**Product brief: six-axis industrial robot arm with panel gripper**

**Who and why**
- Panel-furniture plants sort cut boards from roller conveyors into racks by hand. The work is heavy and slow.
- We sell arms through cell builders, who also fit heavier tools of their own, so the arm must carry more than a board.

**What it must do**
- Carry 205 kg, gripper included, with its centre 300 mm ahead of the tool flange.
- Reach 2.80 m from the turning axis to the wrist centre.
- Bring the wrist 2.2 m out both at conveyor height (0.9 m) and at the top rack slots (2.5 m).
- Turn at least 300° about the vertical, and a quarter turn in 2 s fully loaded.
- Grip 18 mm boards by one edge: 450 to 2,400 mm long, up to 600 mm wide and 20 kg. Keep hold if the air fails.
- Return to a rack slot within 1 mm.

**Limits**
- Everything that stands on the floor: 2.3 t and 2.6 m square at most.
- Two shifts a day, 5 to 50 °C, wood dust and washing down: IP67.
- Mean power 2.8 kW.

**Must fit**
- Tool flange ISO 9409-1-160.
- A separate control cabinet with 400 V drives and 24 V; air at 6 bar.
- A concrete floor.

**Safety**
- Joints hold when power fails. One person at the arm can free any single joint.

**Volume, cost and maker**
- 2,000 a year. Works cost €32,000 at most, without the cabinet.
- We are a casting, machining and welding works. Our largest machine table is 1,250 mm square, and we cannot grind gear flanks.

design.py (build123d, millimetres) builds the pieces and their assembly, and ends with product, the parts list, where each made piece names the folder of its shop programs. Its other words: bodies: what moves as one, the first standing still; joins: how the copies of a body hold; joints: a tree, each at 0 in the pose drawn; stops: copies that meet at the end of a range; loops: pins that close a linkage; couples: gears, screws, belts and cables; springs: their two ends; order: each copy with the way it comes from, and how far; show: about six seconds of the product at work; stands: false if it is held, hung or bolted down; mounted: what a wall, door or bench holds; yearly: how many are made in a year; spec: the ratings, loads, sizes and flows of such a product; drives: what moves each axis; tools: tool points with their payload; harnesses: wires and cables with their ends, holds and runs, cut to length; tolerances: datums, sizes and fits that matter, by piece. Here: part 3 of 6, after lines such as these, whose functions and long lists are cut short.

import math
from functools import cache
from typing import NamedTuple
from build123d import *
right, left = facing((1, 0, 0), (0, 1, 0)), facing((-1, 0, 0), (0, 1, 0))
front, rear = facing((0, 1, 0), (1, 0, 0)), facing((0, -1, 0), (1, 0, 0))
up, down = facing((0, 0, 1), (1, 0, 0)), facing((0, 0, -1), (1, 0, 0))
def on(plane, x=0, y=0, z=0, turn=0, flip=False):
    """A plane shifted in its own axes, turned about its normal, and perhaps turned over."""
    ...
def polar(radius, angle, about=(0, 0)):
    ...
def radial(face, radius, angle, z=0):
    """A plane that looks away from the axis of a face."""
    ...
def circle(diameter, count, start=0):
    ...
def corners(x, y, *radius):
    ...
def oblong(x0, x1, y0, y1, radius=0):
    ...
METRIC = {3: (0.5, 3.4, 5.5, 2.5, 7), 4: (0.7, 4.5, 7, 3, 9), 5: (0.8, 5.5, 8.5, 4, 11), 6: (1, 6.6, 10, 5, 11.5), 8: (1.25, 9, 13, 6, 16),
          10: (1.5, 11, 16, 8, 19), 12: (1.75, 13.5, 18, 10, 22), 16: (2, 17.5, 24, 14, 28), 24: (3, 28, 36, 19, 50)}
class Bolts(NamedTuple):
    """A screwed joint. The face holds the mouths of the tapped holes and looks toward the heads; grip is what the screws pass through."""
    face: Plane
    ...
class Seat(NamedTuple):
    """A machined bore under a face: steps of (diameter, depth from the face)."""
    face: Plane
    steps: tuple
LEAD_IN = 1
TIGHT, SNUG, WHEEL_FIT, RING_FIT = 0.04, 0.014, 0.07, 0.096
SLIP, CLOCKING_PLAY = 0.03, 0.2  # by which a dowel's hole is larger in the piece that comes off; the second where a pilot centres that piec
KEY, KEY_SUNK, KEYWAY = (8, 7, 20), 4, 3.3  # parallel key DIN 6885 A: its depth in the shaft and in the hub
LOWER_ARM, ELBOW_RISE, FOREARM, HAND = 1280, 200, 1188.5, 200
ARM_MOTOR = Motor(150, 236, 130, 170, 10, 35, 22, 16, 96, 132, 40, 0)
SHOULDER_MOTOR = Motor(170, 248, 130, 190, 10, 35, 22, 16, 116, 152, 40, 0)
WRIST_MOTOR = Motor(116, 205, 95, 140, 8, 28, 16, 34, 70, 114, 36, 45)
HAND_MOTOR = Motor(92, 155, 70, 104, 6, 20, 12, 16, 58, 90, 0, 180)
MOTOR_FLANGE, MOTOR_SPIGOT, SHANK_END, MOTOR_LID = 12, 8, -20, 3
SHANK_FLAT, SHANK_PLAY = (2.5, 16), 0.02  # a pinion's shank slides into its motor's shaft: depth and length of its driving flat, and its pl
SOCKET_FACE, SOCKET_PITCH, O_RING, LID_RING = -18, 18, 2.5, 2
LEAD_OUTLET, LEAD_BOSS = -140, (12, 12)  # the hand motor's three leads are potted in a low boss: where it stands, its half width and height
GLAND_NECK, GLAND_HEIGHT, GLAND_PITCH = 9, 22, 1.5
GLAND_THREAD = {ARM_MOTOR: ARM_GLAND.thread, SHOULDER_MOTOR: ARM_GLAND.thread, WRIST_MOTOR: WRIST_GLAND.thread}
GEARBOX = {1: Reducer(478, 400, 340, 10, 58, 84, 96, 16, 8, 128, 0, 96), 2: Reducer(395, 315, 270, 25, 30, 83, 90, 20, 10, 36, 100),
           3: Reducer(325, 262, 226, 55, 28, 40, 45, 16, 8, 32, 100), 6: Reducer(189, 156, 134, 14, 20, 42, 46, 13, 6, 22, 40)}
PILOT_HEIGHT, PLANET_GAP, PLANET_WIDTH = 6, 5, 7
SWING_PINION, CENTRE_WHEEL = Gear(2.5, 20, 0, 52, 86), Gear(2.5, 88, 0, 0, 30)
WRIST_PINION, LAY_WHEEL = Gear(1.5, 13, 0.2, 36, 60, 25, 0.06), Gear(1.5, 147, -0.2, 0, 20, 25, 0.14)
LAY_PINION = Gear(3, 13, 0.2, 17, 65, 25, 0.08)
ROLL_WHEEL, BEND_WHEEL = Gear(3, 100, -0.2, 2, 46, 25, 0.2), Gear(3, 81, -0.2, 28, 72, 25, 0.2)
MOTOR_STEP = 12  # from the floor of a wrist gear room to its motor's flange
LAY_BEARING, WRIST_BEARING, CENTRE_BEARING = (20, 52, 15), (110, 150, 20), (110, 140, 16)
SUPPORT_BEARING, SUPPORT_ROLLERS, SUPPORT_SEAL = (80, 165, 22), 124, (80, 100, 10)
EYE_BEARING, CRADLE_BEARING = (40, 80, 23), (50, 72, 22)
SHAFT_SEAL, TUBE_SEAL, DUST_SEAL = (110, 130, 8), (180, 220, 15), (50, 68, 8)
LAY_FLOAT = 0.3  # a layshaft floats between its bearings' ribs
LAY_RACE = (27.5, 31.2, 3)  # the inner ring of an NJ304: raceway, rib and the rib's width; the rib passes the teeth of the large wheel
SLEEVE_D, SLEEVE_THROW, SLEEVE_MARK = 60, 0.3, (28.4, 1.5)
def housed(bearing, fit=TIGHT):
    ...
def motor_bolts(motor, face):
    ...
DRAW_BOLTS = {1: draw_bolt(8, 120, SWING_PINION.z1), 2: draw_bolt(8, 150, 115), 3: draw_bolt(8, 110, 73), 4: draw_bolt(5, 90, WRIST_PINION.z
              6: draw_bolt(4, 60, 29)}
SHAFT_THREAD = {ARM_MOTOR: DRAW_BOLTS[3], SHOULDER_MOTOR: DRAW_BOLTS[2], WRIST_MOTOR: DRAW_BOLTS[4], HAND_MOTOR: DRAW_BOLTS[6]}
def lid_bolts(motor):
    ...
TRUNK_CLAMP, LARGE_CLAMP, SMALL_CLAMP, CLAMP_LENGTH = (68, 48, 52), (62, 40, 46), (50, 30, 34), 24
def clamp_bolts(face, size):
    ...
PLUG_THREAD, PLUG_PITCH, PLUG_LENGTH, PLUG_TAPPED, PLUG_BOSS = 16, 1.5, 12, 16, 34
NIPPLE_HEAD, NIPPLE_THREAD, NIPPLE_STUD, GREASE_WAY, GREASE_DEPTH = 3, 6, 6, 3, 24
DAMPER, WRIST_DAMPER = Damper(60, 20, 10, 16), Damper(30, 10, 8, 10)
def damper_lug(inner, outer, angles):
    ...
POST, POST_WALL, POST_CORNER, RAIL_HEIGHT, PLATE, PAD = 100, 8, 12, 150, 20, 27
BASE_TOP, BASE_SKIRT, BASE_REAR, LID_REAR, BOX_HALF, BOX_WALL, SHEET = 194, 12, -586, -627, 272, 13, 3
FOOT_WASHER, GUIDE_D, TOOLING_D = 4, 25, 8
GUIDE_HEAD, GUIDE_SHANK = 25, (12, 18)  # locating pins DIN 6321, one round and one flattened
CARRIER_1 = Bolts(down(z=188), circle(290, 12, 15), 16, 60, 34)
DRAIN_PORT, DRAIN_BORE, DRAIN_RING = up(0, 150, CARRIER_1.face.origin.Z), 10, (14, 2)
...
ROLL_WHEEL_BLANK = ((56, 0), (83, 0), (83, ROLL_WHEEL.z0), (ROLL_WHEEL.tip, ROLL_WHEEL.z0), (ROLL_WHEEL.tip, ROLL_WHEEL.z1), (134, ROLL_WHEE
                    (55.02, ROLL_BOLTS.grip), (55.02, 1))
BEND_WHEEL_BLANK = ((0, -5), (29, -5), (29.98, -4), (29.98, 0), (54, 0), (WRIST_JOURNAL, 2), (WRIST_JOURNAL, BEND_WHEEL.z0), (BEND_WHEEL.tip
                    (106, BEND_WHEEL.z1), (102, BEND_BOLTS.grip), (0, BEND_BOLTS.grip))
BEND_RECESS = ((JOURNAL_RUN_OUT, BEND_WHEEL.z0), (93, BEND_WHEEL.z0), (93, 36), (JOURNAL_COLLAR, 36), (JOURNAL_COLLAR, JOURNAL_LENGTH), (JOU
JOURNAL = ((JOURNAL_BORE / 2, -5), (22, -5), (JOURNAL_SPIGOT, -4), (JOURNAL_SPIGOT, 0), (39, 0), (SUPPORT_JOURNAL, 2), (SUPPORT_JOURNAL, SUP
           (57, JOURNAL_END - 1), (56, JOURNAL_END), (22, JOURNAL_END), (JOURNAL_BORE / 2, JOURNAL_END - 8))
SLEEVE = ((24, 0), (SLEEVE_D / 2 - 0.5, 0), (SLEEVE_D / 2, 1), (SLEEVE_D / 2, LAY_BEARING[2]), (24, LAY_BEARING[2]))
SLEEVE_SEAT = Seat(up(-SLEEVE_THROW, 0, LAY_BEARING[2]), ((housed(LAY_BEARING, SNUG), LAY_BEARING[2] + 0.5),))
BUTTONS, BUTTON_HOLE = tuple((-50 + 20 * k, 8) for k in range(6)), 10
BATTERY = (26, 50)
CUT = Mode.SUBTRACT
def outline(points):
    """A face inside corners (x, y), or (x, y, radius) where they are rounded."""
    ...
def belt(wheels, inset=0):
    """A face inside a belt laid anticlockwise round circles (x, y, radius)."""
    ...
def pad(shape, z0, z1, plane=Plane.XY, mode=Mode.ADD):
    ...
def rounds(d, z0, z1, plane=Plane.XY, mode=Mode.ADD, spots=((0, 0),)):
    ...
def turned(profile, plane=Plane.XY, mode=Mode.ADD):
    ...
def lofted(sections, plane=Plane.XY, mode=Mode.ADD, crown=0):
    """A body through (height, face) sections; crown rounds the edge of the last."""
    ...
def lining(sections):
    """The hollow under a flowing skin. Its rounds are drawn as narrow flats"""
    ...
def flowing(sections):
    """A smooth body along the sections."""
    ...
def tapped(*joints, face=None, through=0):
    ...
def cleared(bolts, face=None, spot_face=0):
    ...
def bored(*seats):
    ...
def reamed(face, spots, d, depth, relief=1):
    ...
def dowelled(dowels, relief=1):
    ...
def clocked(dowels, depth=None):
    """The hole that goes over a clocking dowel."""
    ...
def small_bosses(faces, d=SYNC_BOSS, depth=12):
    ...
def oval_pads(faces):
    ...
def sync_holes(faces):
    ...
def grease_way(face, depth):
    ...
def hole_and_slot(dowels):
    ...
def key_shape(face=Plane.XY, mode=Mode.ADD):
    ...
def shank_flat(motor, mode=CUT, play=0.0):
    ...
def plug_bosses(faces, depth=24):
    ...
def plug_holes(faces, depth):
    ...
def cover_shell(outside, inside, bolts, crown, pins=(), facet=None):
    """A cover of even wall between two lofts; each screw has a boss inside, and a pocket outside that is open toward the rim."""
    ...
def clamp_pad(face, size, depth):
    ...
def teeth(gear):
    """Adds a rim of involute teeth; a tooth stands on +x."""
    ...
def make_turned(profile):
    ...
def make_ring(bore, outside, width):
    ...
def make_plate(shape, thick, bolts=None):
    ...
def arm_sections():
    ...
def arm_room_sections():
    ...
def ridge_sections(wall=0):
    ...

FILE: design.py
@cache
def lower_arm_casting(skin=flowing):
    with BuildPart() as room:
        lining(arm_room_sections())
        lining(ridge_sections(ARM_WALL))
        pad(LUG_POCKET, 204, 270, right(z=LOWER_ARM))
        for face in ARM_CLAMPS:
            pad(corners(36, 18, 8), -30, 0, face, CUT)
        for bolts, radii in ((CARRIER_2, SHOULDER_HUB), (CARRIER_3, ELBOW_HUB)):
            rounds(2 * radii[0] - 10, -20, HUB_FLOOR + 2, bolts.face, CUT)
        pad([(*p, 12) for p in damper_lug(160, 300, SHOULDER_LUG)], 140, 176, right(), CUT)  # the wall is about three times as thick behind the lug of axis 2
    with BuildPart() as arm:
        skin(arm_sections())
        skin(ridge_sections())
        for bolts, axis in ((CARRIER_2, 2), (CARRIER_3, 3)):
            land = GEARBOX[axis].carrier / 2 + 2
            turned(((0, 0), (land, 0), (land + 8, 12), (0, 12)), bolts.face)
        pad(belt(((*polar(80, EYE_ANGLE), 100), (*EYE_AT, 40))), CHEEKS[0], CHEEKS[1] - 1, right())
        for slot in EYE_SLOTS:
            pad(belt(slot), -EYE_GAP / 2 - 1, EYE_GAP / 2 + 1, right(TRUNNION[0]), CUT)
        pad(corners(42, 42, 6), -1, 100, EYE_BOLTS.face, CUT)
        for face, d in EYE_LANDS:
            rounds(d, -2, 0, face)
        pad([(*p, 2) for p in damper_lug(213, 280, SHOULDER_LUG)], 66, 158, right())
        pad(LUG_GUSSET, -LUG_GUSSET_THICK / 2, LUG_GUSSET_THICK / 2, up().rotated((SHOULDER_SYNC, 0, 0)))
        lug = damper_lug(173, 240, ELBOW_LUG)
        pad([(*p, 2) for p in (*lug[:2], (lug[1][0], -244), (lug[2][0], -244), *lug[2:])], 179, 256, right(z=LOWER_ARM))
        small_bosses(ARM_SYNC, depth=20)
        small_bosses(ARM_BOSSES[1:], 26)
        small_bosses(ARM_INNER_BOSSES, 26, 14)
        oval_pads(ARM_PADS)
        for bolts in ARM_CLAMP_BOLTS:
            rounds(14, bolts.grip, 2 * bolts.grip, bolts.face, CUT, bolts.spots)
        add(room.part, mode=CUT)
        add(hub_room(CARRIER_2, SHOULDER_HUB), mode=CUT)
        add(hub_room(CARRIER_3, ELBOW_HUB), mode=CUT)
    return arm.part


def screw_land(bolts):
    """Inner and outer radius of the raised ring under a hub's screw heads."""
    radius = math.hypot(*bolts.spots[0])
    return radius - bolts.d, radius + bolts.d


def hub_room(bolts, radii):
    inner, outer = screw_land(bolts)
    floor, wall = HUB_FLOOR - 4, radii[1] - 2
    with BuildPart() as room:
        turned(((0, floor), (inner - 3, floor), (inner, HUB_FLOOR), (outer, HUB_FLOOR), (outer + 3, floor), (wall, floor, 8),
                *((wall + flare, z) for flare, z in HUB_FLARE), (0, HUB_FLARE[-1][1])), bolts.face)
        if bolts is CARRIER_2:
            turned(((0, 0), (EYE_R + 17, 0), (EYE_R + 17, 98, 12), (EYE_R - 3, 130), (0, 130)), on(bolts.face, *EYE_AT), CUT)  # wall round the balancer's eye
            pad(belt(EYE_SLOTS[1], -9), 0, 97, bolts.face, CUT)
    return room.part


def make_lower_arm():
    with BuildPart() as arm:
        add(lower_arm_casting())
        bored(*HUB_SEATS)
        cleared(CARRIER_2)
        cleared(CARRIER_3)
        rounds(EYE_BEARING[0], *CHEEKS, right(), CUT, (EYE_AT,))
        tapped(*map(DAMPER.hole, ARM_DAMPERS), EYE_BOLTS)
        sync_holes(ARM_SYNC)
        for dowel in ARM_DOWELS:
            dowelled(dowel, relief=0)
        for bolts in ARM_CLAMP_BOLTS:
            cleared(bolts)
        for face in ARM_BOSSES:
            rounds(ARM_BOSS_HOLE[0], -ARM_BOSS_HOLE[1], 0, face, CUT)
    return arm.part


# ================================================================ Balancer
@cache
def shell_casting():
    with BuildPart() as shell:
        turned(SHELL_BODY)
        pad(belt(SHELL_FLANGE), -30, 0, REAR_PLATE_BOLTS.face)
        for side in (right(), left()):
            turned(((0, 150), (56, 150), (46, TRUNNION_BOSS - 4), (41, TRUNNION_BOSS - 4), (40, TRUNNION_BOSS), (TRUNNION_D / 2, TRUNNION_BOSS),
                    (TRUNNION_D / 2, TRUNNION_END - LEAD_IN), (TRUNNION_D / 2 - LEAD_IN, TRUNNION_END), (0, TRUNNION_END)), side)
        turned(((0, 162), (20, 162), (15, 182, 2), (0, 182)), rear(z=100))  # lifting boss
        turned(SHELL_ROOM, mode=CUT)
    return shell.part


LIFTING_HOLE = Bolts(rear(0, -182, 100), ((0, 0),), 10, 13, 0)


def make_balancer_shell():
    with BuildPart() as shell:
        add(shell_casting())
        bored(GUIDE_SEAT)
        tapped(REAR_PLATE_BOLTS, GUIDE_BOLTS, LIFTING_HOLE)
    return shell.part


def make_balancer_plate():
    with BuildPart() as plate:
        add(make_plate(belt(SHELL_FLANGE), REAR_PLATE, REAR_PLATE_BOLTS))
        rounds(CAP_HOLE, 0, REAR_PLATE, mode=CUT)
        tapped(CAP_BOLTS, PISTON_JACKS, face=up(z=REAR_PLATE), through=REAR_PLATE)
    return plate.part


def make_balancer_cap():
    with BuildPart() as cap:
        rounds(CAP_D, 0, SHEET)
        with Locations((0, 0, CAP_RISE - CAP_DOME)):
            Sphere(CAP_DOME + SHEET)
            Sphere(CAP_DOME, mode=CUT)
        split(bisect_by=Plane.XY)
        rounds(BREATHER, 0, 2 * CAP_RISE, mode=CUT)
        cleared(CAP_BOLTS, Plane.XY)
    return cap.part


def make_rod_guide():
    with BuildPart() as guide:
        turned(GUIDE)
        cleared(GUIDE_BOLTS)
    return guide.part


def make_piston():
    with BuildPart() as piston:
        turned(PISTON)
        cleared(PISTON_BOLTS, down())
    return piston.part


PISTON_ROD = ((0, PISTON_FACE), (ROD_D / 2 - 1, PISTON_FACE), (ROD_GROUND / 2, PISTON_FACE + 1), (ROD_GROUND / 2, ROD_END - 2), (ROD_D / 2 - 1, ROD_END), (0, ROD_END))


def make_piston_rod():
    with BuildPart() as rod:
        turned(PISTON_ROD)
        tapped(PISTON_BOLTS)
        rounds(EYE_THREAD + 1, ROD_END - EYE_RELIEF, ROD_END, mode=CUT)
        rounds(EYE_THREAD, ROD_END - EYE_SHANK - 4, ROD_END, mode=CUT)
        rounds(EYE_THREAD - EYE_PITCH, ROD_END - EYE_SHANK - 10, ROD_END, mode=CUT)
    return rod.part


EYE_NECK = ROD_END - EYE_REST
EYE_STEM = ((0, EYE_NECK - EYE_SHANK), (EYE_THREAD / 2 - 2, EYE_NECK - EYE_SHANK), (EYE_THREAD / 2, EYE_NECK - EYE_SHANK + 2), (EYE_THREAD / 2, EYE_NECK), (23, EYE_NECK), (23, -45), (0, -45))


@cache
def eye_casting():
    with BuildPart() as eye:
        turned(((0, -EYE_WIDTH / 2), (EYE_R - 4, -EYE_WIDTH / 2), (EYE_R, 0, 60), (EYE_R - 4, EYE_WIDTH / 2), (0, EYE_WIDTH / 2)), right())
        turned(EYE_STEM)
        small_bosses((EYE_NIPPLE,), 14)
    return eye.part


def make_rod_eye():
    with BuildPart() as eye:
        add(eye_casting())
        bored(EYE_SEAT)
        grease_way(EYE_NIPPLE, GREASE_DEPTH)
    return eye.part


EYE_COVER_R = (housed(EYE_BEARING) + RING_FIT) / 2

EYE_COVER = ((DUST_SEAL[1] / 2, 0), (39.5, 0), (EYE_COVER_R, 1.5), (EYE_COVER_R, 13.5), (DUST_SEAL[1] / 2 + 0.5, 13.5), (DUST_SEAL[1] / 2, 12.5))
EYE_SPACER_RING = ((20.05, 0), (24.5, 0), (25, 1), (25, EYE_SPACER - 1), (24.5, EYE_SPACER), (20.05, EYE_SPACER))
EYE_SHAFT_END = CHEEKS[0] - CHEEKS[1] + 1
EYE_SHAFT = ((0, EYE_SHAFT_END), (19, EYE_SHAFT_END), (19.98, EYE_SHAFT_END + 2), (19.98, 0), (38, 0), (38, EYE_BOLTS.grip - 1), (37, EYE_BOLTS.grip), (0, EYE_BOLTS.grip))


def make_eye_cover():
    return make_turned(EYE_COVER)


def make_eye_spacer():
    return make_turned(EYE_SPACER_RING)


def make_eye_shaft():
    with BuildPart() as shaft:
        turned(EYE_SHAFT)
        cleared(EYE_BOLTS, Plane.XY)
    return shaft.part


@cache
def bracket_casting():
    with BuildPart() as bracket:
        pad(((0, -BRACKET_R + 3), (BRACKET_LENGTH, -BRACKET_R + 6, 16), (BRACKET_LENGTH, BRACKET_R - 6, 16), (0, BRACKET_R - 3)), EAR - 5, BRACKET_THICK)
        pad(oblong(BRACKET_R + 5, BRACKET_LENGTH, -BRACKET_R, BRACKET_R), 0, EAR, mode=CUT)  # sole
        turned(((0, 0), (BRACKET_R - 2, 0), (BRACKET_R, BRACKET_THICK - 4), (BRACKET_R - 2, BRACKET_THICK), (0, BRACKET_THICK)))
        small_bosses((BRACKET_NIPPLE,), 14)
    return bracket.part


@cache
def make_cradle_bracket():
    with BuildPart() as bracket:
        add(bracket_casting())
        bored(BRACKET_SEAT)
        grease_way(BRACKET_NIPPLE, GREASE_DEPTH)
        cleared(BRACKET_BOLTS, spot_face=4)
        rounds(BRACKET_DOWEL_BORE, EAR, BRACKET_THICK, mode=CUT, spots=BRACKET_DOWELS.spots)
    return bracket.part


def make_spring(name):
    wire, outside, *_ = SPRINGS[name]
    return make_ring(outside - 2 * wire, outside, SPRING_FITTED)


def make_outer_spring():
    return make_spring("Outer spring")


def make_middle_spring():
    return make_spring("Middle spring")


def make_inner_spring():
    return make_spring("Inner spring")


# ================================================================ Upper arm
@cache
def housing_casting():
    with BuildPart() as gear_room:
        pad(belt(EGG_ROOM), CASE_JOINT - CASE_FLOOR, 0, ELBOW_JOINT)
        pad(oblong(-102, 78, -112, 78, 30), -2 * MOTOR_STEP, 24, MOTOR_4, CUT)
        rounds(SLEEVE_D + 9, 0, CASE_FLOOR - CASE_JOINT, HOUSING_SEATS["layshaft"].face)
        rounds(290, -100, 0, GEARBOX_3, CUT)
    with BuildPart() as stop:
        pad([(*polar(radius, angle), corner) for radius, angle, corner in ((150, ELBOW_STOP_FACES[0], 0), *ELBOW_STOP, (150, ELBOW_STOP_FACES[1], 0))], -54, ELBOW_STOP_HEIGHT, GEARBOX_3)
        rounds(344, -4, ELBOW_STOP_HEIGHT, GEARBOX_3, CUT)
    with BuildPart() as housing:
        lofted([(0, belt([(x, -y, r) for x, y, r in EGG[::-1]])), (CASE_FRONT - CASE_JOINT, belt([(x, -y, r) for x, y, r in EGG[::-1]], 3))], front(y=CASE_JOINT), crown=16)
        lofted([(y, outline(oblong(-half, half, -top, -BARREL_BOTTOM, radius))) for y, half, top, radius in BARREL], front())
        turned(ELBOW_DRUM, GEARBOX_3)
        pad(((-120, 0), (140, 0), (150, 170, 40), (-120, 170)), -126, -66, GEARBOX_3)  # web from the drum up to the barrel
        pad(((-30, -176), (128, -176), (128, -270), (108, -270, 10)), -CASE_FRONT, -CASE_FLOOR, rear())  # gusset from the gear case down to the drum
        pad(corners(22, 24, 5), -14, 0, right(127, 188, 22))  # pad and boss for a cable package's bracket
        small_bosses((radial(front(), 136, -38, 188),), 26, 20)
        pad(corners(73, 73, 21), 0, 10, MOTOR_3)
        rounds(20, 0, 24, MOTOR_4, spots=circle(WRIST_MOTOR.circle, 4, 45))
        add(stop.part)
        small_bosses(HOUSING_SYNC)
        for side in (1, -1):
            pad(oblong(side * 62 - 20, side * 62 + 20, -116, 116, 16), -30, 0, TOP_PADS.face)  # rails for the extra load
        turned(((0, -32), (38, -32, 5), (42, -10), (0, -10)), HOUSING_SEATS["layshaft"].face)
        clamp_pad(TOP_CLAMP, LARGE_CLAMP, 40)
        clamp_pad(REAR_CLAMP, SMALL_CLAMP, 32)
        clamp_pad(HOSE_CLAMP, SMALL_CLAMP, 22)
        plug_bosses(HOUSING_PLUGS)
        pad(oblong(-90, 66, -100, 66, 20), -40, 0, MOTOR_4, CUT)
        add(gear_room.part, mode=CUT)
        turned(((0, CASE_FLOOR - 5), (97, CASE_FLOOR - 5), (97, 0), (107, 0), (107, 182, 8), (102, 192), (102, HOUSING_NOSE), (0, HOUSING_NOSE)), front(), CUT)
        pad(((-113, -110, 50), (113, -110, 95), (113, 120, 70), (-113, 120, 70)), -140, 100, rear(), CUT)
        turned(ELBOW_ROOM, GEARBOX_3, CUT)
    return housing.part


HOUSING_CLAMP_BOLTS = (clamp_bolts(TOP_CLAMP, LARGE_CLAMP), clamp_bolts(REAR_CLAMP, SMALL_CLAMP), clamp_bolts(HOSE_CLAMP, SMALL_CLAMP))
HOUSING_PLUG_DEPTH = 56


def make_arm_housing():
    with BuildPart() as housing:
        add(housing_casting())
        bored(*HOUSING_SEATS.values())
        tapped(CASE_3, ELBOW_BOLTS, TOP_PADS, motor_bolts(ARM_MOTOR, MOTOR_3), motor_bolts(WRIST_MOTOR, MOTOR_4), *HOUSING_CLAMP_BOLTS)
        dowelled(ELBOW_DOWELS)
        plug_holes(HOUSING_PLUGS, HOUSING_PLUG_DEPTH)
        sync_holes(HOUSING_SYNC)
    return housing.part


@cache
def elbow_cover_casting():
    with BuildPart() as cover:
        cover_shell([(z, belt(EGG, inset)) for z, inset in ((0, 0), (22, 1), (28, 5), (EGG_DEPTH, 10))],
                    [(z, belt(EGG, inset)) for z, inset in ((0, 9), (20, 10), (EGG_DEPTH - 8, 17))], ELBOW_BOLTS, 20, ELBOW_DOWELS.spots, EGG_FACET)
        seat = ELBOW_COVER_SEATS[0].face.origin.Z
        turned(((22, seat), (38, seat), (39, EGG_DEPTH - 5), (21, EGG_DEPTH - 5)), up(*ROLL_LAY))
        turned(((0, 0), (82, 0), (80.5, EGG_DEPTH), (0, EGG_DEPTH)), mode=CUT)
        turned(ELBOW_FUNNEL)
        plug_bosses(ELBOW_COVER_PLUGS, 10)
    return cover.part


def make_elbow_cover():
    with BuildPart() as cover:
        add(elbow_cover_casting())
        bored(*ELBOW_COVER_SEATS)
        cleared(ELBOW_BOLTS, Plane.XY)
        hole_and_slot(ELBOW_DOWELS.in_cover)
        plug_holes(ELBOW_COVER_PLUGS, 20)
    return cover.part


@cache
def tube_casting():
    with BuildPart() as rim:
        rounds(TUBE_RIM_D, TUBE_COLLAR, TUBE_END)
        pad(TUBE_RIM, 40, 110, right(), Mode.INTERSECT)
    with BuildPart() as tube:
        turned(TUBE_BODY)
        add(rim.part)
        lofted([(80, belt(((0, 560, 24), (0, 576, 24)))), (99, belt(((0, 560, 19), (0, 576, 19))))], right())
        small_bosses(TUBE_SYNC)
        turned(TUBE_ROOM, mode=CUT)
        pad(TUBE_WINDOW, 40, 110, right(), CUT)
    return tube.part


TUBE_FLANGE_BOLTS, TUBE_FLANGE_DOWEL = (joint._replace(face=down(z=TUBE_END)) for joint in (WRIST_BOLTS, WRIST_DOWEL))


def make_forearm_tube():
    with BuildPart() as tube:
        add(tube_casting())
        bored(TUBE_SEAT)
        tapped(ROLL_BOLTS)
        dowelled(ROLL_DOWEL, relief=0)
        cleared(TUBE_FLANGE_BOLTS)
        clocked(TUBE_FLANGE_DOWEL)
        sync_holes(TUBE_SYNC)
    return tube.part


def make_gear(blank, gear, bolts=None, dowel=None, dowel_depth=None, bore=0, motor=None, draw=None, recess=None):
    """A wheel takes its torque by screws or by a key in its bore, a pinion by a flat in its motor's shaft."""
    with BuildPart() as wheel:
        turned([(gear.root - 0.05 if r == gear.tip else r, z) for r, z in blank])
        if bolts:
            cleared(bolts, Plane.XY, gear.z1)
        if dowel:
            clocked(dowel._replace(face=Plane.XY), dowel_depth)
        if recess:
            turned(recess, mode=CUT)
        if bore:
            pad(oblong(0, bore / 2 + KEYWAY, -KEY[0] / 2, KEY[0] / 2), gear.z0, gear.z1, mode=CUT)
        if motor:
            shank_flat(motor)
            cleared(draw)
        teeth(gear)
    return wheel.part


def make_axis_1_pinion():
    return make_gear(SWING_PINION_BLANK, SWING_PINION, motor=ARM_MOTOR, draw=DRAW_BOLTS[1])


def make_centre_wheel():
    return make_gear(CENTRE_WHEEL_BLANK, CENTRE_WHEEL, CENTRE_BOLTS)


def make_wrist_pinion():
    return make_gear(WRIST_PINION_BLANK, WRIST_PINION, motor=WRIST_MOTOR, draw=DRAW_BOLTS[4])


def make_layshaft():
    with BuildPart() as shaft:
        add(make_gear(LAYSHAFT, LAY_PINION))
        key_shape(LAY_KEY, CUT)
    return shaft.part


def make_eccentric_sleeve():
    radius, mark = SLEEVE_MARK
    with BuildPart() as sleeve:
        turned(SLEEVE)
        bored(SLEEVE_SEAT)
        rounds(mark, -mark, 0, up(radius, 0, LAY_BEARING[2]), CUT)
    return sleeve.part


def make_lay_wheel():
    return make_gear(LAY_WHEEL_BLANK, LAY_WHEEL, bore=LAY_BORE)


def make_axis_4_wheel():
    return make_gear(ROLL_WHEEL_BLANK, ROLL_WHEEL, ROLL_BOLTS, ROLL_DOWEL)


def make_axis_5_wheel():
    return make_gear(BEND_WHEEL_BLANK, BEND_WHEEL, BEND_BOLTS, BEND_DOWEL, BEND_DOWEL_DEPTH, recess=BEND_RECESS)


# ================================================================ Wrist
def rounded_sections(rows, wall=0):
    return [(y, outline(corners(x - wall, z - wall, radius - wall))) for y, x, z, radius in rows]


def scallops(wall=0):
    (_, start), *_, (_, end) = SCALLOP
    for side in (1, -1):
        turned(((0, start - wall), *((r + wall, y - wall) for r, y in SCALLOP), (0, end - wall)), front().rotated((side * NOSE_ANGLE, 0, 0)), CUT)


def cheek_pocket(bolts, pins=()):
    """The pocket under a wrist cover, with a boss for each screw and pin."""
    with BuildPart() as pocket:
        pad(belt(CHEEK, CHEEK_RIM), FORK_FLOOR - FORK_HALF, 0, bolts.face)
        rounds(17, FORK_FLOOR - FORK_HALF, 0, bolts.face, CUT, (*bolts.spots, *pins))
        turned(PIVOT_BOSS, on(bolts.face, z=-FORK_HALF), CUT)
        scallops(FORK_WALL)
    return pocket.part


@cache
def fork_casting():
    wheels = ((0, 0, 150), (-110, 60, 48), (*BEND_LAY, 33), (-110, -60, 48))
    with BuildPart() as gear_room:
        pad(belt(wheels), FORK_FLOOR, FORK_HALF, right())
        pad(belt(CHEEK), MOTOR_FLOOR, FORK_HALF, right())
        add(cheek_pocket(GEAR_COVER_BOLTS, GEAR_COVER_DOWELS.spots), mode=Mode.INTERSECT)
        pad(corners(60, 60, 11), 0, 18, MOTOR_5, CUT)
    with BuildPart() as cable_room:
        add(cheek_pocket(CABLE_COVER_BOLTS))
        rounds(14, -10, 0, SHIELD_BOLTS.face, CUT, SHIELD_BOLTS.spots)
        rounds(SUPPORT_BOSS, FORK_GAP, PIVOT_FACE, left(), CUT)
    with BuildPart() as room:  # for motor 5 and the cables
        lofted(rounded_sections(FORK_ROOM), front())
        scallops(FORK_WALL)
        pad(belt(wheels, -FORK_WALL), FORK_GAP, FORK_HALF, right(), CUT)
        pad(belt(CHEEK, 3), MOTOR_5.origin.X - 1, FORK_HALF, right(), CUT)
        pad(belt(CHEEK, 3), FORK_GAP, FORK_HALF, left(), CUT)
        turned(LAY_BOSS, FORK_SEATS["layshaft"].face, CUT)
    with BuildPart() as fork:
        lofted(rounded_sections(WRIST_ROWS), front())
        for side in (right(FORK_HALF), left(-FORK_HALF)):
            lofted([(0, belt(CHEEK)), (55, belt(CHEEK, 2))], on(side, flip=True), crown=8)
        turned(((0, 0), (TUBE_PILOT / 2 - 0.02, 0), (TUBE_PILOT / 2 - 0.02, PILOT_HEIGHT - LEAD_IN), (TUBE_PILOT / 2 - 0.02 - LEAD_IN, PILOT_HEIGHT), (0, PILOT_HEIGHT)), WRIST_BOLTS.face)
        pad(oblong(-FORK_GAP, FORK_GAP, THROAT, 200, 10), -200, 200, mode=CUT)
        pad(THROAT_NOSE, -FORK_GAP - 2, FORK_GAP + 2, right())
        for side in (right(), left()):
            turned(PIVOT_BOSS, side)
        scallops()
        turned(LAY_BOSS, FORK_SEATS["layshaft"].face)
        add([room.part, gear_room.part, cable_room.part], mode=CUT)
        pad(corners(68, 68, 38), -270, 0, MOTOR_5, CUT)
        pad(belt(((-300, 0, 88), (-372, 0, 74))), 40, FORK_HALF, left(), CUT)
        clamp_pad(WRIST_CLAMP, SMALL_CLAMP, 105)
        small_bosses(FORK_SYNC)
    return fork.part


def make_wrist_fork():
    with BuildPart() as fork:
        add(fork_casting())
        bored(*FORK_SEATS.values())
        tapped(WRIST_BOLTS, GEAR_COVER_BOLTS, CABLE_COVER_BOLTS, OUTER_RING_BOLTS, SHIELD_BOLTS, clamp_bolts(WRIST_CLAMP, SMALL_CLAMP))
        tapped(motor_bolts(WRIST_MOTOR, MOTOR_5), through=18)
        dowelled(GEAR_COVER_DOWELS)
        dowelled(WRIST_DOWEL)
        sync_holes(FORK_SYNC)
    return fork.part


def wrist_cover_shell(depth, pins=()):
    crest = (*CHEEK[:2], (-320, 0, 111), CHEEK[3])
    cover_shell([(0, belt(CHEEK)), (11, belt(CHEEK, 0.5)), (depth, belt(crest, 9))], [(0, belt(CHEEK, 7)), (9, belt(CHEEK, 7.4)), (depth - 5, belt(crest, 13.5))], GEAR_COVER_BOLTS, 8, pins)
    lofted([(depth - 2, belt(((15, 0, 62), (-345, 0, 56)))), (depth + 5, belt(((15, 0, 59), (-345, 0, 53))))], crown=2)
    lofted([(depth - 6, belt(((15, 0, 56), (-345, 0, 50)))), (depth, belt(((15, 0, 53), (-345, 0, 47))))], mode=CUT, crown=2)


@cache
def gear_cover_casting():
    with BuildPart() as cover:
        wrist_cover_shell(GEAR_COVER_DEPTH, GEAR_COVER_DOWELS.spots)
        for spot, radius, top in (((0, 0), 70, 10), (BEND_LAY, 40, 16), (BEND_MOTOR, 25, 9)):
            turned(((0, 0), (radius + 1, 0), (radius, top, 3), (0, top)), up(*spot, GEAR_COVER_DEPTH))
        turned(((0, 0), (38, 0), (39, -8), (0, -8)), GEAR_COVER_SEAT.face)
        for spot, radius, top in (((0, 0), 48, 5), (BEND_LAY, 22, 8), (BEND_MOTOR, 19, 4)):
            turned(((0, -8), (radius + 1, -8), (radius, top, 2), (0, top)), up(*spot, GEAR_COVER_DEPTH), CUT)
        plug_bosses(GEAR_COVER_PLUGS, 6)
    return cover.part


def make_wrist_gear_cover():
    with BuildPart() as cover:
        add(gear_cover_casting())
        bored(GEAR_COVER_SEAT)
        cleared(GEAR_COVER_BOLTS, Plane.XY)
        hole_and_slot(GEAR_COVER_DOWELS.in_cover)
        plug_holes(GEAR_COVER_PLUGS, 20)
    return cover.part


@cache
def cable_cover_casting():
    with BuildPart() as cover:
        wrist_cover_shell(CABLE_COVER_DEPTH)
        lofted([(z, outline(corners(SMALL_CLAMP[0] / 2 + rim, CLAMP_LENGTH / 2 + rim, 5 + rim))) for z, rim in ((2 - COVER_PAD, 2), (0, 1))], COVER_CLAMP)
    return cover.part


def make_wrist_cable_cover():
    with BuildPart() as cover:
        add(cable_cover_casting())
        cleared(CABLE_COVER_BOLTS, Plane.XY)
        tapped(clamp_bolts(COVER_CLAMP, SMALL_CLAMP), through=COVER_PAD)
    return cover.part


def make_heat_shield():
    with BuildPart() as shield:
        add(make_plate(SHIELD, SHIELD_BOLTS.grip, SHIELD_BOLTS))
        for tie in SHIELD_TIES:  # a bridge for each
            for side in (1, -1):
                pad(corners(4, 2, 1), 0, SHIELD_BOLTS.grip, up(tie, side * 7), CUT)
    return shield.part


@cache
def tilt_casting():
    with BuildPart() as housing:
        lofted(rounded_sections(TILT_ROWS), front())
        turned(((0, -TILT_HALF), (57, -TILT_HALF), (61, -50), (61, 50), (57, TILT_HALF), (0, TILT_HALF)), right())
        pad(TILT_EARS, -32, 0, GEARBOX_6)
        plug_bosses(TILT_PLUGS, 16)
        small_bosses(TILT_SYNC)
        pad(LEAD_RIB, TILT_REAR, 0, front())
        pad(corners(52, 52, 32.5), -200, 0, MOTOR_6, CUT)
        pad(LEAD_CHANNEL, TILT_REAR, 0, front(), CUT)
        rounds(JOURNAL_BORE, -40, 0, JOURNAL_BOLTS.face, CUT)
    return housing.part


def make_tilt_housing():
    with BuildPart() as housing:
        add(tilt_casting())
        bored(*TILT_SEATS.values())
        (angle, length), seat = RING_LEAD_IN, HAND_MOTOR.spigot / 2
        turned(((0, 0), (seat + length * math.tan(math.radians(angle)), 0), (seat, length), (0, length)), MOTOR_6, CUT)
        tapped(BEND_BOLTS, JOURNAL_BOLTS, TILT_LID_BOLTS, CASE_6, *map(WRIST_DAMPER.hole, TILT_DAMPERS))
        tapped(motor_bolts(HAND_MOTOR, MOTOR_6), through=20)
        reamed(BEND_DOWEL.face, BEND_DOWEL.spots, BEND_DOWEL.d + SLIP, BEND_DOWEL_DEPTH)
        for plug in TILT_PLUGS:
            rounds(TILT_PLUG_SEAT, 0, 4, plug, CUT)
            rounds(PLUG_THREAD, -PLUG_TAPPED, 0, plug, CUT)
        sync_holes(TILT_SYNC)
    return housing.part


def make_support_journal():
    with BuildPart() as journal:
        turned(JOURNAL)
        cleared(JOURNAL_BOLTS, Plane.XY, JOURNAL_FLANGE)
        cleared(INNER_RING_BOLTS, up(z=SUPPORT_LENGTH), JOURNAL_FLANGE)
    return journal.part


def make_tilt_lid():
    return make_plate(corners(*TILT_ROWS[0][1:]), SHEET, TILT_LID_BOLTS)


def make_tool_flange():
    with BuildPart() as disc:
        turned(TOOL_DISC)
        cleared(CARRIER_6, spot_face=14)
        tapped(TOOL_BOLTS, through=TOOL_THICK)
        reamed(Plane.XY, (TOOL_PIN,), *TOOL_PIN_HOLE)
        dowelled(TOOL_DOWEL, relief=0)
        sync_holes(TOOL_SYNC)
    return disc.part


# ================================================================ Gripper
def make_gripper_adapter():
    with BuildPart() as adapter:
        turned(ADAPTER)
        cleared(TOOL_BOLTS)
        cleared(SWIVEL_BOLTS, spot_face=12)
        dowelled(ADAPTER_PIN, relief=0)
        dowelled(ADAPTER_DOWEL, relief=0)
    return adapter.part


def stay_plan(reach, height):
    """The stay as seen from the front, out to where its leg ends."""
    half = (*STAY_FOOT, (STAY_HALF, -reach))
    with BuildPart() as plan:
        pad((*half, *((-x, *rest) for x, *rest in half[::-1])), 0, height)
        rounds(GEARBOX[6].body + 1, 0, height, mode=CUT)
        cleared(STAY_BOLTS, Plane.XY)
    return plan.part


def make_torque_stay():
    back = STAY_AT + STAY_THICK
    with BuildPart() as stay:
        pad(((0, 0), (-back, 0, 2 * STAY_THICK), (-back, STAY_LENGTH), (-STAY_AT, STAY_LENGTH), (-STAY_AT, STAY_THICK, STAY_THICK), (0, STAY_THICK)), -2 * STAY_HALF, 2 * STAY_HALF, right())
        add(stay_plan(back + 1, STAY_LENGTH), mode=Mode.INTERSECT)
        cleared(STATOR_BOLT, rear(0, -STAY_AT, STAY_HOLE))
    return stay.part

def make_gripper_beam():
    length, height, thick = GRIPPER_BEAM
    with BuildPart() as beam:
        pad(oblong(-height / 2, height / 2, 0, thick, BEAM_EDGE), -length / 2, length / 2, right())
        bored(BEAM_SEAT)
        cleared(GRIPPER_BOLTS)
        dowelled(BEAM_DOWEL)
        for station in STATIONS:
            for bolts in (CYLINDER_BOLTS, FIXED_JAW_BOLTS):
                rounds(METRIC[bolts.d][1], -thick, 0, station, CUT, bolts.spots)
        tapped(SENSOR_BOLTS)
    return beam.part


@cache
def make_fixed_jaw():
    with BuildPart() as jaw:
        pad(FIXED_JAW, -JAW_WIDTH / 2, JAW_WIDTH / 2, right())
        tapped(FIXED_JAW_BOLTS)
    return jaw.part


@cache
def make_moving_jaw():
    with BuildPart() as jaw:
        pad(MOVING_JAW, -JAW_WIDTH / 2, JAW_WIDTH / 2, right())
        cleared(MOVING_JAW_BOLTS)
    return jaw.part


@cache
def make_jaw_pad():
    return make_plate(JAW_PAD, JAW_PAD_THICK)


def hose_ports(*faces):
    """Push-in fittings that come with a unit."""
    d, length = PORT
    add([face.location * make_turned(((0, -2), (d / 2, -2), (d / 2, length - 3), (d / 2 - 1, length - 3), (d / 2 - 1, length), (0, length))) for face in faces])


ROTOR_JOINTS = (SWIVEL_BOLTS._replace(face=down()), GRIPPER_BOLTS._replace(face=up(z=SWIVEL_LENGTH)))


def make_swivel_rotor():
    (low, high), pilot, top = SWIVEL_RING, SWIVEL_PILOT / 2 - 0.02, SWIVEL_LENGTH
    with BuildPart() as rotor:
        turned(((0, -PILOT_HEIGHT), (pilot - 1, -PILOT_HEIGHT), (pilot, 1 - PILOT_HEIGHT), (pilot, 0), (SWIVEL_R, 0, 1), (SWIVEL_R, low, 1), (SWIVEL_SHAFT / 2, low), (SWIVEL_SHAFT / 2, high),
                (SWIVEL_R, high, 1), (SWIVEL_R, top, 1), (pilot, top), (pilot, top + PILOT_HEIGHT - 1), (pilot - 1, top + PILOT_HEIGHT), (0, top + PILOT_HEIGHT)))
        hose_ports(*(face for pair in SWIVEL_OUTLETS for face in pair))
        tapped(*ROTOR_JOINTS)
        clocked(ADAPTER_DOWEL._replace(face=up()))
        clocked(BEAM_DOWEL._replace(face=down(z=top)))
    return rotor.part


def make_swivel_stator():
    low, high = SWIVEL_RING[0] + 0.3, SWIVEL_RING[1] - 0.3
    with BuildPart() as stator:
        rounds(2 * SWIVEL_R, low, high)
        pad(oblong(-SWIVEL_FLAT, 0, -26, 26, 2), low + 12, high - 4)  # flat for the ports
        pad(corners(STAY_HALF, STAY_HALF, 3), -STAY_AT, 0, STATOR_BOLT.face)
        rounds(TIE_BAR_D, 0, TIE_BAR_LENGTH, TIE_BAR)
        hose_ports(*SWIVEL_PORTS)
        rounds(SWIVEL_SHAFT + 0.1, low, high, mode=CUT)
        tapped(STATOR_BOLT)
    return stator.part


BARREL_ENDS = (GUIDE_BLOCK[2] + CYLINDER_CAP[1], CYLINDER_END - CYLINDER_CAP[1])


@cache
def make_cylinder_body():
    (half, top, bottom, depth), cap = GUIDE_BLOCK, CYLINDER_CAP[0]
    with BuildPart() as body:
        pad(corners(half, depth / 2, 2), top, bottom, CYLINDER_AXIS)
        for span in ((bottom, BARREL_ENDS[0]), (BARREL_ENDS[1], CYLINDER_END)):
            pad(corners(cap, cap, 6), *span, CYLINDER_AXIS)
        rounds(CYLINDER_BORE + 5, *BARREL_ENDS, CYLINDER_AXIS)
        rounds(6, *BARREL_ENDS, CYLINDER_AXIS, spots=corners(19, 19))  # tie rods, on the square of 38 of ISO 15552
        hose_ports(*CYLINDER_PORTS)
        rounds(CYLINDER_BORE, *BARREL_ENDS, CYLINDER_AXIS, CUT)
        rounds(CYLINDER_ROD, top, BARREL_ENDS[0], CYLINDER_AXIS, CUT, ((0, 0), *GUIDE_RODS))
        rounds(METRIC[FIXED_JAW_BOLTS.d][1], 0, depth, mode=CUT, spots=FIXED_JAW_BOLTS.spots)
        tapped(CYLINDER_BOLTS)
    return body.part


@cache
def make_cylinder_rod():
    with BuildPart() as rod:
        pad(corners(GUIDE_BLOCK[0], 20, 4), *YOKE, CYLINDER_AXIS)
        rounds(CYLINDER_ROD - 0.06, YOKE[1], GUIDE_ROD_END, CYLINDER_AXIS, spots=GUIDE_RODS)
        rounds(CYLINDER_ROD - 0.06, YOKE[1], BARREL_ENDS[1], CYLINDER_AXIS)
        rounds(CYLINDER_BORE - 0.1, BARREL_ENDS[0] + JAW_STROKE, BARREL_ENDS[1], CYLINDER_AXIS)
        tapped(MOVING_JAW_BOLTS, through=YOKE[1] - YOKE[0])
    return rod.part


def make_panel_sensor():
    with BuildPart() as sensor:
        pad(corners(*SENSOR[:2], 2), 0, SENSOR[2])
        rounds(12, SENSOR[2] - 1, SENSOR[2], mode=CUT)  # window
        cleared(SENSOR_BOLTS, Plane.XY)
    return sensor.part


# ================================================================ Motors
def octagon(flats, radius=6):
    return [(*p, radius) for p in circle(flats / math.cos(math.pi / 8), 8, 22.5)]


def motor_stack(motor):
    """Where the stator ends, and the brake, the rear bearing and the resolver behind it."""
    stator = -12 - motor.stack
    return stator, stator - 20, stator - 30, stator - 40


def lid_ring(motor):
    return motor.flats - 17


def outlet(motor):
    """The face on which the cables leave a motor."""
    height = motor.box / 2 - motor.length if motor.box else LEAD_OUTLET
    return Plane(Rot(0, 0, motor.outlet) * right(motor.flats / 2, 0, height).location)


@cache
def make_motor_housing(motor):
    stator, brake, bearing, resolver = motor_stack(motor)
    spigot, groove, seam = motor.spigot / 2 - 0.02, motor.spigot / 2 - 0.8 * O_RING, motor.box + 10 - motor.length
    with BuildPart() as housing:
        pad(corners(motor.flats / 2, motor.flats / 2), -MOTOR_FLANGE, 0)
        rounds(motor.circle + 2 * motor.screw, -MOTOR_FLANGE, 0, mode=Mode.INTERSECT)
        pad(octagon(motor.flats - 4), -motor.length, -MOTOR_FLANGE)
        pad(octagon(motor.flats), seam + 3, -MOTOR_FLANGE - 16)
        pad(octagon(motor.flats), -motor.length, seam)
        with BuildSketch(up(z=seam)) as flutes:
            with PolarLocations(motor.flats / 2, 8):
                with GridLocations(0, motor.flats / 4, 1, 2):
                    Rectangle(3, 4)
        extrude(flutes.sketch, -seam - MOTOR_FLANGE, mode=CUT)
        turned(((0, 0), (spigot, 0), (spigot, 2.5), (groove, 2.5), (groove, 5.9), (spigot, 5.9), (spigot, MOTOR_SPIGOT - 0.5), (spigot - 0.5, MOTOR_SPIGOT), (0, MOTOR_SPIGOT)))
        room = motor.flats / 2 - 8
        turned(((0, MOTOR_SPIGOT), (motor.shaft / 2 + 0.5, MOTOR_SPIGOT), (motor.shaft / 2 + 0.5, 4), (motor.shaft, 4), (motor.shaft, -8), (room, -8), (room, brake), (motor.shaft, brake),
                (motor.shaft, resolver - 1), (0, resolver - 1)), mode=CUT)
        cleared(motor_bolts(motor, Plane.XY))
        if motor.box:
            rounds(motor.flats - 20, -motor.length, motor.box - motor.length, mode=CUT)
            pad(oblong(SOCKET_FACE - 18, SOCKET_FACE, -28, 28), 8 - motor.length, motor.box - motor.length, on(Plane.XY, turn=motor.outlet))  # sockets for power, brake and resolver
            rounds(GLAND_THREAD[motor], -14, 0, outlet(motor), CUT)
            tapped(lid_bolts(motor))
            turned(oblong(lid_ring(motor) / 2 - 0.4, lid_ring(motor) / 2 + LID_RING + 0.4, -0.78 * LID_RING, 0), lid_bolts(motor).face, CUT)
        else:
            pad(corners(LEAD_BOSS[0], LEAD_BOSS[0], 1), -2, LEAD_BOSS[1], outlet(motor))
    return housing.part


def make_motor_stator(motor):
    return make_turned(oblong(motor.rotor / 2 + 0.8, motor.flats / 2 - 8, motor_stack(motor)[0], -8))


def make_motor_rotor(motor):
    stator, *_, resolver = motor_stack(motor)
    shaft = motor.shaft / 2
    with BuildPart() as rotor:
        turned(((0, resolver), (shaft, resolver), (shaft, stator + 2), (motor.rotor / 2, stator + 2), (motor.rotor / 2, -10), (shaft + 3, -10), (shaft + 3, -6), (shaft, -6), (shaft, motor.nose),
                (motor.shank / 2, motor.nose), (motor.shank / 2, SHANK_END), (0, SHANK_END)))
        shank_flat(motor, Mode.ADD, 0.02)
        tapped(SHAFT_THREAD[motor])
    return rotor.part


def make_motor_brake(motor):
    stator, brake, *_ = motor_stack(motor)
    return make_turned(oblong(motor.shaft / 2 + 0.3, motor.flats / 2 - 8, brake, stator))


def make_motor_bearing(motor):
    return make_ring(motor.shaft + 0.04, 2 * motor.shaft, 10)


def make_motor_resolver(motor):
    *_, bearing, resolver = motor_stack(motor)
    return make_turned(oblong(motor.shaft / 2 + 0.4, motor.shaft, resolver, bearing))


def make_arm_motor_lid():
    return make_plate(octagon(ARM_MOTOR.flats), MOTOR_LID, lid_bolts(ARM_MOTOR))


def make_shoulder_motor_lid():
    return make_plate(octagon(SHOULDER_MOTOR.flats), MOTOR_LID, lid_bolts(SHOULDER_MOTOR))


def make_wrist_motor_lid():
    return make_plate(octagon(WRIST_MOTOR.flats), MOTOR_LID, lid_bolts(WRIST_MOTOR))


@cache
def make_o_ring(bore, cord):
    with BuildPart() as ring:
        Torus((bore + cord) / 2, cord / 2)
    return ring.part


# ================================================================ Cycloidal reducers: bought, their teeth and pins left undrawn
def reducer_inside(box):
    """Radii of the main bearings, the room between them, and the crankshafts' circle and diameter."""
    inner, outer = box.carrier / 2 - 4, round(box.body * 0.47)
    return inner, outer, box.race - box.back, box.front - box.seal - box.race, round(inner * 1.1 + box.bore * 0.42), round(box.carrier / 9)


CARRIER_DOWELS = dict(zip((2, 3, 6), (*ARM_DOWELS, TOOL_DOWEL)))


def reducer_bolts(axis):
    case, carrier = {1: (CASE_1, CARRIER_1), 2: (CASE_2, CARRIER_2), 3: (CASE_3, CARRIER_3), 6: (CASE_6, CARRIER_6)}[axis]
    return case._replace(face=Plane.XY), carrier._replace(face=up(z=GEARBOX[axis].out))


def make_reducer_case(axis):
    box = GEARBOX[axis]
    inner, outer, z0, z1, *_ = reducer_inside(box)
    body, pins = box.body / 2 - 0.02, (inner + outer) / 2 + 2
    with BuildPart() as case:
        turned(((outer, -box.back), (body - 1, -box.back), (body, 1 - box.back), (body, 0), (box.flange / 2 - 1, 0), (box.flange / 2, 1), (box.flange / 2, box.thick - 1), (box.flange / 2 - 1, box.thick),
                (body, box.thick), (body, box.front), (outer, box.front), (outer, z1), (pins, z1), (pins, z0), (outer, z0)))
        turned(oblong(box.body / 2 - 0.8 * O_RING, box.body / 2, -6.7, -3.3), mode=CUT)
        cleared(reducer_bolts(axis)[0])
    return case.part


def make_reducer_carrier(axis):
    box = GEARBOX[axis]
    inner, _, z0, z1, cranks, crank = reducer_inside(box)
    land, pilot = box.carrier / 2 - 0.02, box.pilot / 2 - 0.02
    with BuildPart() as carrier:
        turned(((0, -box.back - 2), (land, -box.back - 2), (land, -box.back), (inner, -box.back), (inner, z0), (0, z0)))
        rounds(1.6 * crank, z0, z1, spots=circle(cranks, 3, 60))
        turned(((0, z1), (inner, z1), (inner, z1 + box.race), (land, z1 + box.race), (land, box.out - 0.5), (land - 0.5, box.out), (0, box.out)))
        if box.pilot:
            turned(((0, box.out), (pilot, box.out), (pilot, box.out + PILOT_HEIGHT - 1), (pilot - 1, box.out + PILOT_HEIGHT), (0, box.out + PILOT_HEIGHT)))
            rounds(box.sun + 1, -box.back - 2, 3 - box.back, mode=CUT)
            clocked(CARRIER_DOWELS[axis]._replace(face=down(z=box.out)))
        else:
            rounds(box.bore, -box.back - 2, box.out, mode=CUT)
            bored(Seat(up(z=box.out), ((CABLE_TUBE_SEAL[1], CABLE_TUBE_SEAL[2] + 2),)))
            rounds(CENTRE_BEARING[1], 0, CENTRE_BEARING[2], up(z=-box.back - 2), CUT)
            rounds(DRAIN_BORE, z1, box.out, mode=CUT, spots=((0, -DRAIN_PORT.origin.Y),))
        rounds(crank, -box.back - 2, z0, mode=CUT, spots=circle(cranks, 3))
        bolts = reducer_bolts(axis)[1]
        tapped(bolts, through=bolts.thread)
    return carrier.part


def make_reducer_bearing(axis):
    inner, outer, *_ = reducer_inside(GEARBOX[axis])
    return make_ring(2 * inner + 0.04, 2 * outer, GEARBOX[axis].race)


def make_reducer_seal(axis):
    box = GEARBOX[axis]
    return make_seal(box.carrier, 2 * reducer_inside(box)[1], box.seal - 1, box.carrier / 170)


@cache
def make_reducer_disc(axis):
    box = GEARBOX[axis]
    inner, outer, z0, z1, cranks, crank = reducer_inside(box)
    with BuildPart() as disc:
        turned(oblong(max(box.bore, box.sun) / 2 + 2, (inner + outer) / 2 + 1.5, 0, (z1 - z0) / 2 - 1))
        rounds(crank, 0, z1 - z0, mode=CUT, spots=circle(cranks, 3))
        rounds(1.6 * crank + 5, 0, z1 - z0, mode=CUT, spots=circle(cranks, 3, 60))
    return disc.part


def make_reducer_crank(axis):
    box = GEARBOX[axis]
    *_, z1, cranks, crank = reducer_inside(box)
    planet, face = (cranks - box.sun) / 2 - 0.5, -box.back - PLANET_GAP
    return make_turned(((0, face - PLANET_WIDTH), (planet, face - PLANET_WIDTH), (planet, face), (crank / 2, face), (crank / 2, z1), (0, z1)))


def make_input_gear(axis, motor, reach):
    """The reducer's sun, on a shank that is drawn into the motor's shaft; reach is from the motor's flange to the reducer's."""
    box, shank = GEARBOX[axis], (motor.shank - SHANK_PLAY) / 2
    end = reach - box.back + 2
    with BuildPart() as sun:
        turned(((0, SHANK_END + 1), (shank - 1, SHANK_END + 1), (shank, SHANK_END + 3), (shank, motor.nose), (box.sun / 2 - 2, motor.nose), (box.sun / 2 - 2, end - 15),
                (box.sun / 2, end - 15), (box.sun / 2, end), (0, end)))
        shank_flat(motor)
        cleared(DRAW_BOLTS[axis], spot_face=10)
    return sun.part


def make_input_sleeve():
    """The hollow sun of gearbox 1: one bearing in the carrier, the other in the frame, and a flange for the centre wheel between them."""
    box, (bore, _, width), seat = GEARBOX[1], CENTRE_BEARING, CENTRE_BORE / 2 - 0.02
    journal, foot, flange, top = (bore + SNUG) / 2, FRAME_FOOT + box.back + 2, CENTRE_WHEEL_AT - CENTRE_BOLTS.thread, CENTRE_BEARING_AT + width
    with BuildPart() as sleeve:
        turned(((box.bore / 2, foot - width + 1), (journal, foot - width + 1), (journal, foot), (seat, foot), (box.sun / 2, foot + 2), (box.sun / 2, flange), (84, flange), (84, CENTRE_WHEEL_AT),
                (seat, CENTRE_WHEEL_AT), (seat, CENTRE_BEARING_AT), (journal, CENTRE_BEARING_AT), (journal, top - 1), (journal - 1, top), (box.bore / 2, top)))
        tapped(CENTRE_BOLTS, through=CENTRE_BOLTS.thread)
    return sleeve.part


# ================================================================ Other bought parts
@cache
def make_screw(d, length):
    _, _, head, key, _ = METRIC[d]
    with BuildPart() as screw:
        turned(((0, -length), (d / 2, -length), (d / 2, 0), (head / 2, 0), (head / 2, 0.9 * d), (head / 2 - 0.1 * d, d), (0, d)))
        pad(circle(key / math.cos(math.pi / 6), 6), 0.45 * d, d, mode=CUT)
    return screw.part


@cache
def make_hex_bolt(d, length):
    with BuildPart() as bolt:
        rounds(d, -length, 0)
        pad(circle(1.5 * d / math.cos(math.pi / 6), 6), 0, 0.625 * d)
    return bolt.part


@cache
def make_anchor():
    """What stands above the floor of an anchor M16, with its washer and nut."""
    with BuildPart() as anchor:
        rounds(16, -PLATE, 42)
        rounds(34, 0, 3)
        pad(circle(27.7, 6), 3, 17)
    return anchor.part


def make_dowel(dowels):
    return make_turned(oblong(0, (dowels.d + SNUG) / 2, 0, dowels.length))


def make_adapter_pin():
    d, length = ADAPTER_PIN.d, ADAPTER_PIN.length
    with BuildPart() as locator:
        turned(((0, 0), (d / 2 - 0.01, 0), (d / 2 - 0.01, length - 2), (d / 2 - 1, length), (0, length)))
        pad(((9, 0), (0, 4.5), (-9, 0), (0, -4.5)), 0, length, mode=Mode.INTERSECT)  # it only clocks the adapter; the spigot centres it
        rounds(d + SNUG, 0, length / 2)
    return locator.part


def make_key():
    with BuildPart() as key:
        key_shape()
    return key.part


def raceway(bore, outside, width, play):
    land, depth = (bore + outside) / 4 - (outside - bore) / 12 + play, (outside - bore) / 6
    return (land, 0), (land, width * 0.2 - play), (land + depth, width * 0.35 - play), (land + depth, width * 0.65 + play), (land, width * 0.8 + play), (land, width)


def make_inner_ring(bore, outside, width):
    return make_turned(((bore / 2, 0), *raceway(bore, outside, width, 0), (bore / 2, width)))


def make_outer_ring(bore, outside, width):
    return make_turned(((outside / 2, 0), *raceway(bore, outside, width, 0.04), (outside / 2, width)))


def make_floating_ring(bore, outside, width):
    """An outer ring without ribs: the rollers slide along it."""
    return make_ring(2 * max(r for r, _ in raceway(bore, outside, width, 0.02)), outside, width)


def make_lay_ring(inner):
    """The inner ring of an NJ bearing has one rib, and slides out of the rollers, which stay in the outer ring."""
    (bore, outside, width), (race, rib, rib_width) = LAY_BEARING, LAY_RACE
    back, play, end = (bore / 2, 0, width - rib_width) if inner else (outside / 2, 0.02, width - rib_width - LAY_FLOAT / 2)
    return make_turned(((back, 0), (race / 2 + play, 0), (race / 2 + play, end), (rib / 2 + play, end), (rib / 2 + play, width), (back, width)))


def make_support_ring(inner):
    bore, outside, width = SUPPORT_BEARING
    back, race = (bore / 2, SUPPORT_ROLLERS / 2) if inner else (outside / 2, SUPPORT_ROLLERS / 2 + 0.02)
    with BuildPart() as ring:
        turned(((back, 0), (race, 0), (race, width / 2 - 5), (race + 5, width / 2), (race, width / 2 + 5), (race, width), (back, width)))
        if inner:
            tapped(INNER_RING_BOLTS, face=up(z=width), through=width)
        else:
            cleared(OUTER_RING_BOLTS, Plane.XY, width)
    return ring.part


def make_seal(shaft, outside, width, squeeze=0.95):
    """Its lip is drawn as moulded, smaller than the shaft that it presses on."""
    a, b, lip = shaft / 2, outside / 2, shaft / 2 - squeeze
    return make_turned(((a + 1, 0), (b, 0), (b, width), (b - 1.5, width), (b - 1.5, 1.5), (a + 2.5, 1.5), (a + 2.5, width - 1), (a + 0.5, width - 1), (lip, width - 1.8), (lip, width - 2.4), (a + 0.5, width - 4)))


@cache
def make_oil_plug():
    with BuildPart() as plug:
        turned(((0, -PLUG_LENGTH), (PLUG_THREAD / 2, -PLUG_LENGTH), (PLUG_THREAD / 2, 0), (10.5, 0), (10.5, 3.5), (10, 4), (0, 4)))
        pad(circle(9.2, 6), -3, 4, mode=CUT)
    return plug.part


def make_damper(size):
    return make_turned(((0, -size.stud), (size.thread / 2, -size.stud), (size.thread / 2, 0), (size.d / 2, 0), (size.d / 2, size.height, size.d / 15), (0, size.height)))


def make_grease_nipple():
    with BuildPart() as nipple:
        rounds(NIPPLE_THREAD, -NIPPLE_STUD, 0)
        pad(circle(8.1, 6), 0, NIPPLE_HEAD)
        turned(((0, -NIPPLE_STUD), (1, -NIPPLE_STUD), (1, 1), (2.8, NIPPLE_HEAD), (0, NIPPLE_HEAD)), mode=CUT)
    return nipple.part


def make_locating_pin(flattened=False):
    head, shank, length = GUIDE_D / 2 - 0.015, (GUIDE_SHANK[0] + SNUG) / 2, GUIDE_SHANK[1]
    with BuildPart() as locator:
        turned(((0, -length), (shank - 1, -length), (shank, 2 - length), (shank, 0), (head, 0), (head, GUIDE_HEAD - 6), (head - 1.6, GUIDE_HEAD), (0, GUIDE_HEAD)))
        if flattened:
            pad(((9, 0), (0, 17), (-9, 0), (0, -17)), -length, GUIDE_HEAD, mode=Mode.INTERSECT)
    return locator.part


@cache
def make_gland(thread, insert, holes):
    with BuildPart() as gland:
        turned(((0, -GLAND_NECK), (thread / 2, -GLAND_NECK), (thread / 2, 0), (thread / 2 + 0.5, 0), (thread / 2 + 0.5, GLAND_HEIGHT, 3), (0, GLAND_HEIGHT)))
        pad(circle(thread + 8, 6), 0, 6)
        rounds(insert - 2, GLAND_HEIGHT - 2, GLAND_HEIGHT, mode=CUT)
        for x, y, d in holes:
            rounds(d, -GLAND_NECK, GLAND_HEIGHT, up(x, y), CUT)
    return gland.part


@cache
def make_clamp(size, bore, nut=0):
    # Two halves with a gap that the screws close on the cable; drawn as one block
    width, height, spacing = size
    with BuildPart() as clamp:
        pad(corners(width / 2, CLAMP_LENGTH / 2, 5), 0, height)
        rounds(bore, -CLAMP_LENGTH, CLAMP_LENGTH, front(z=height / 2), CUT)
        rounds(6, 0, height, mode=CUT, spots=circle(spacing, 2))
        rounds(METRIC[6][1], 0, height - nut, mode=CUT, spots=circle(spacing, 2))
    return clamp.part


def make_battery():
    return make_turned(oblong(0, BATTERY[0] / 2, -BATTERY[1] / 2, BATTERY[1] / 2))


def make_button_cap():
    return make_turned(((0, -8), (2.5, -8), (2.5, -5), (5.6, -5), (5.6, -4), (BUTTON_HOLE / 2, -4), (BUTTON_HOLE / 2, 0), (7, 0), (6, 3, 2), (0, 3)))


def make_sealing_cap():
    return make_turned(((0, 0), (CRADLE_BEARING[1] / 2, 0), (CRADLE_BEARING[1] / 2, -9), (33, -9), (33, -2), (0, -2)))
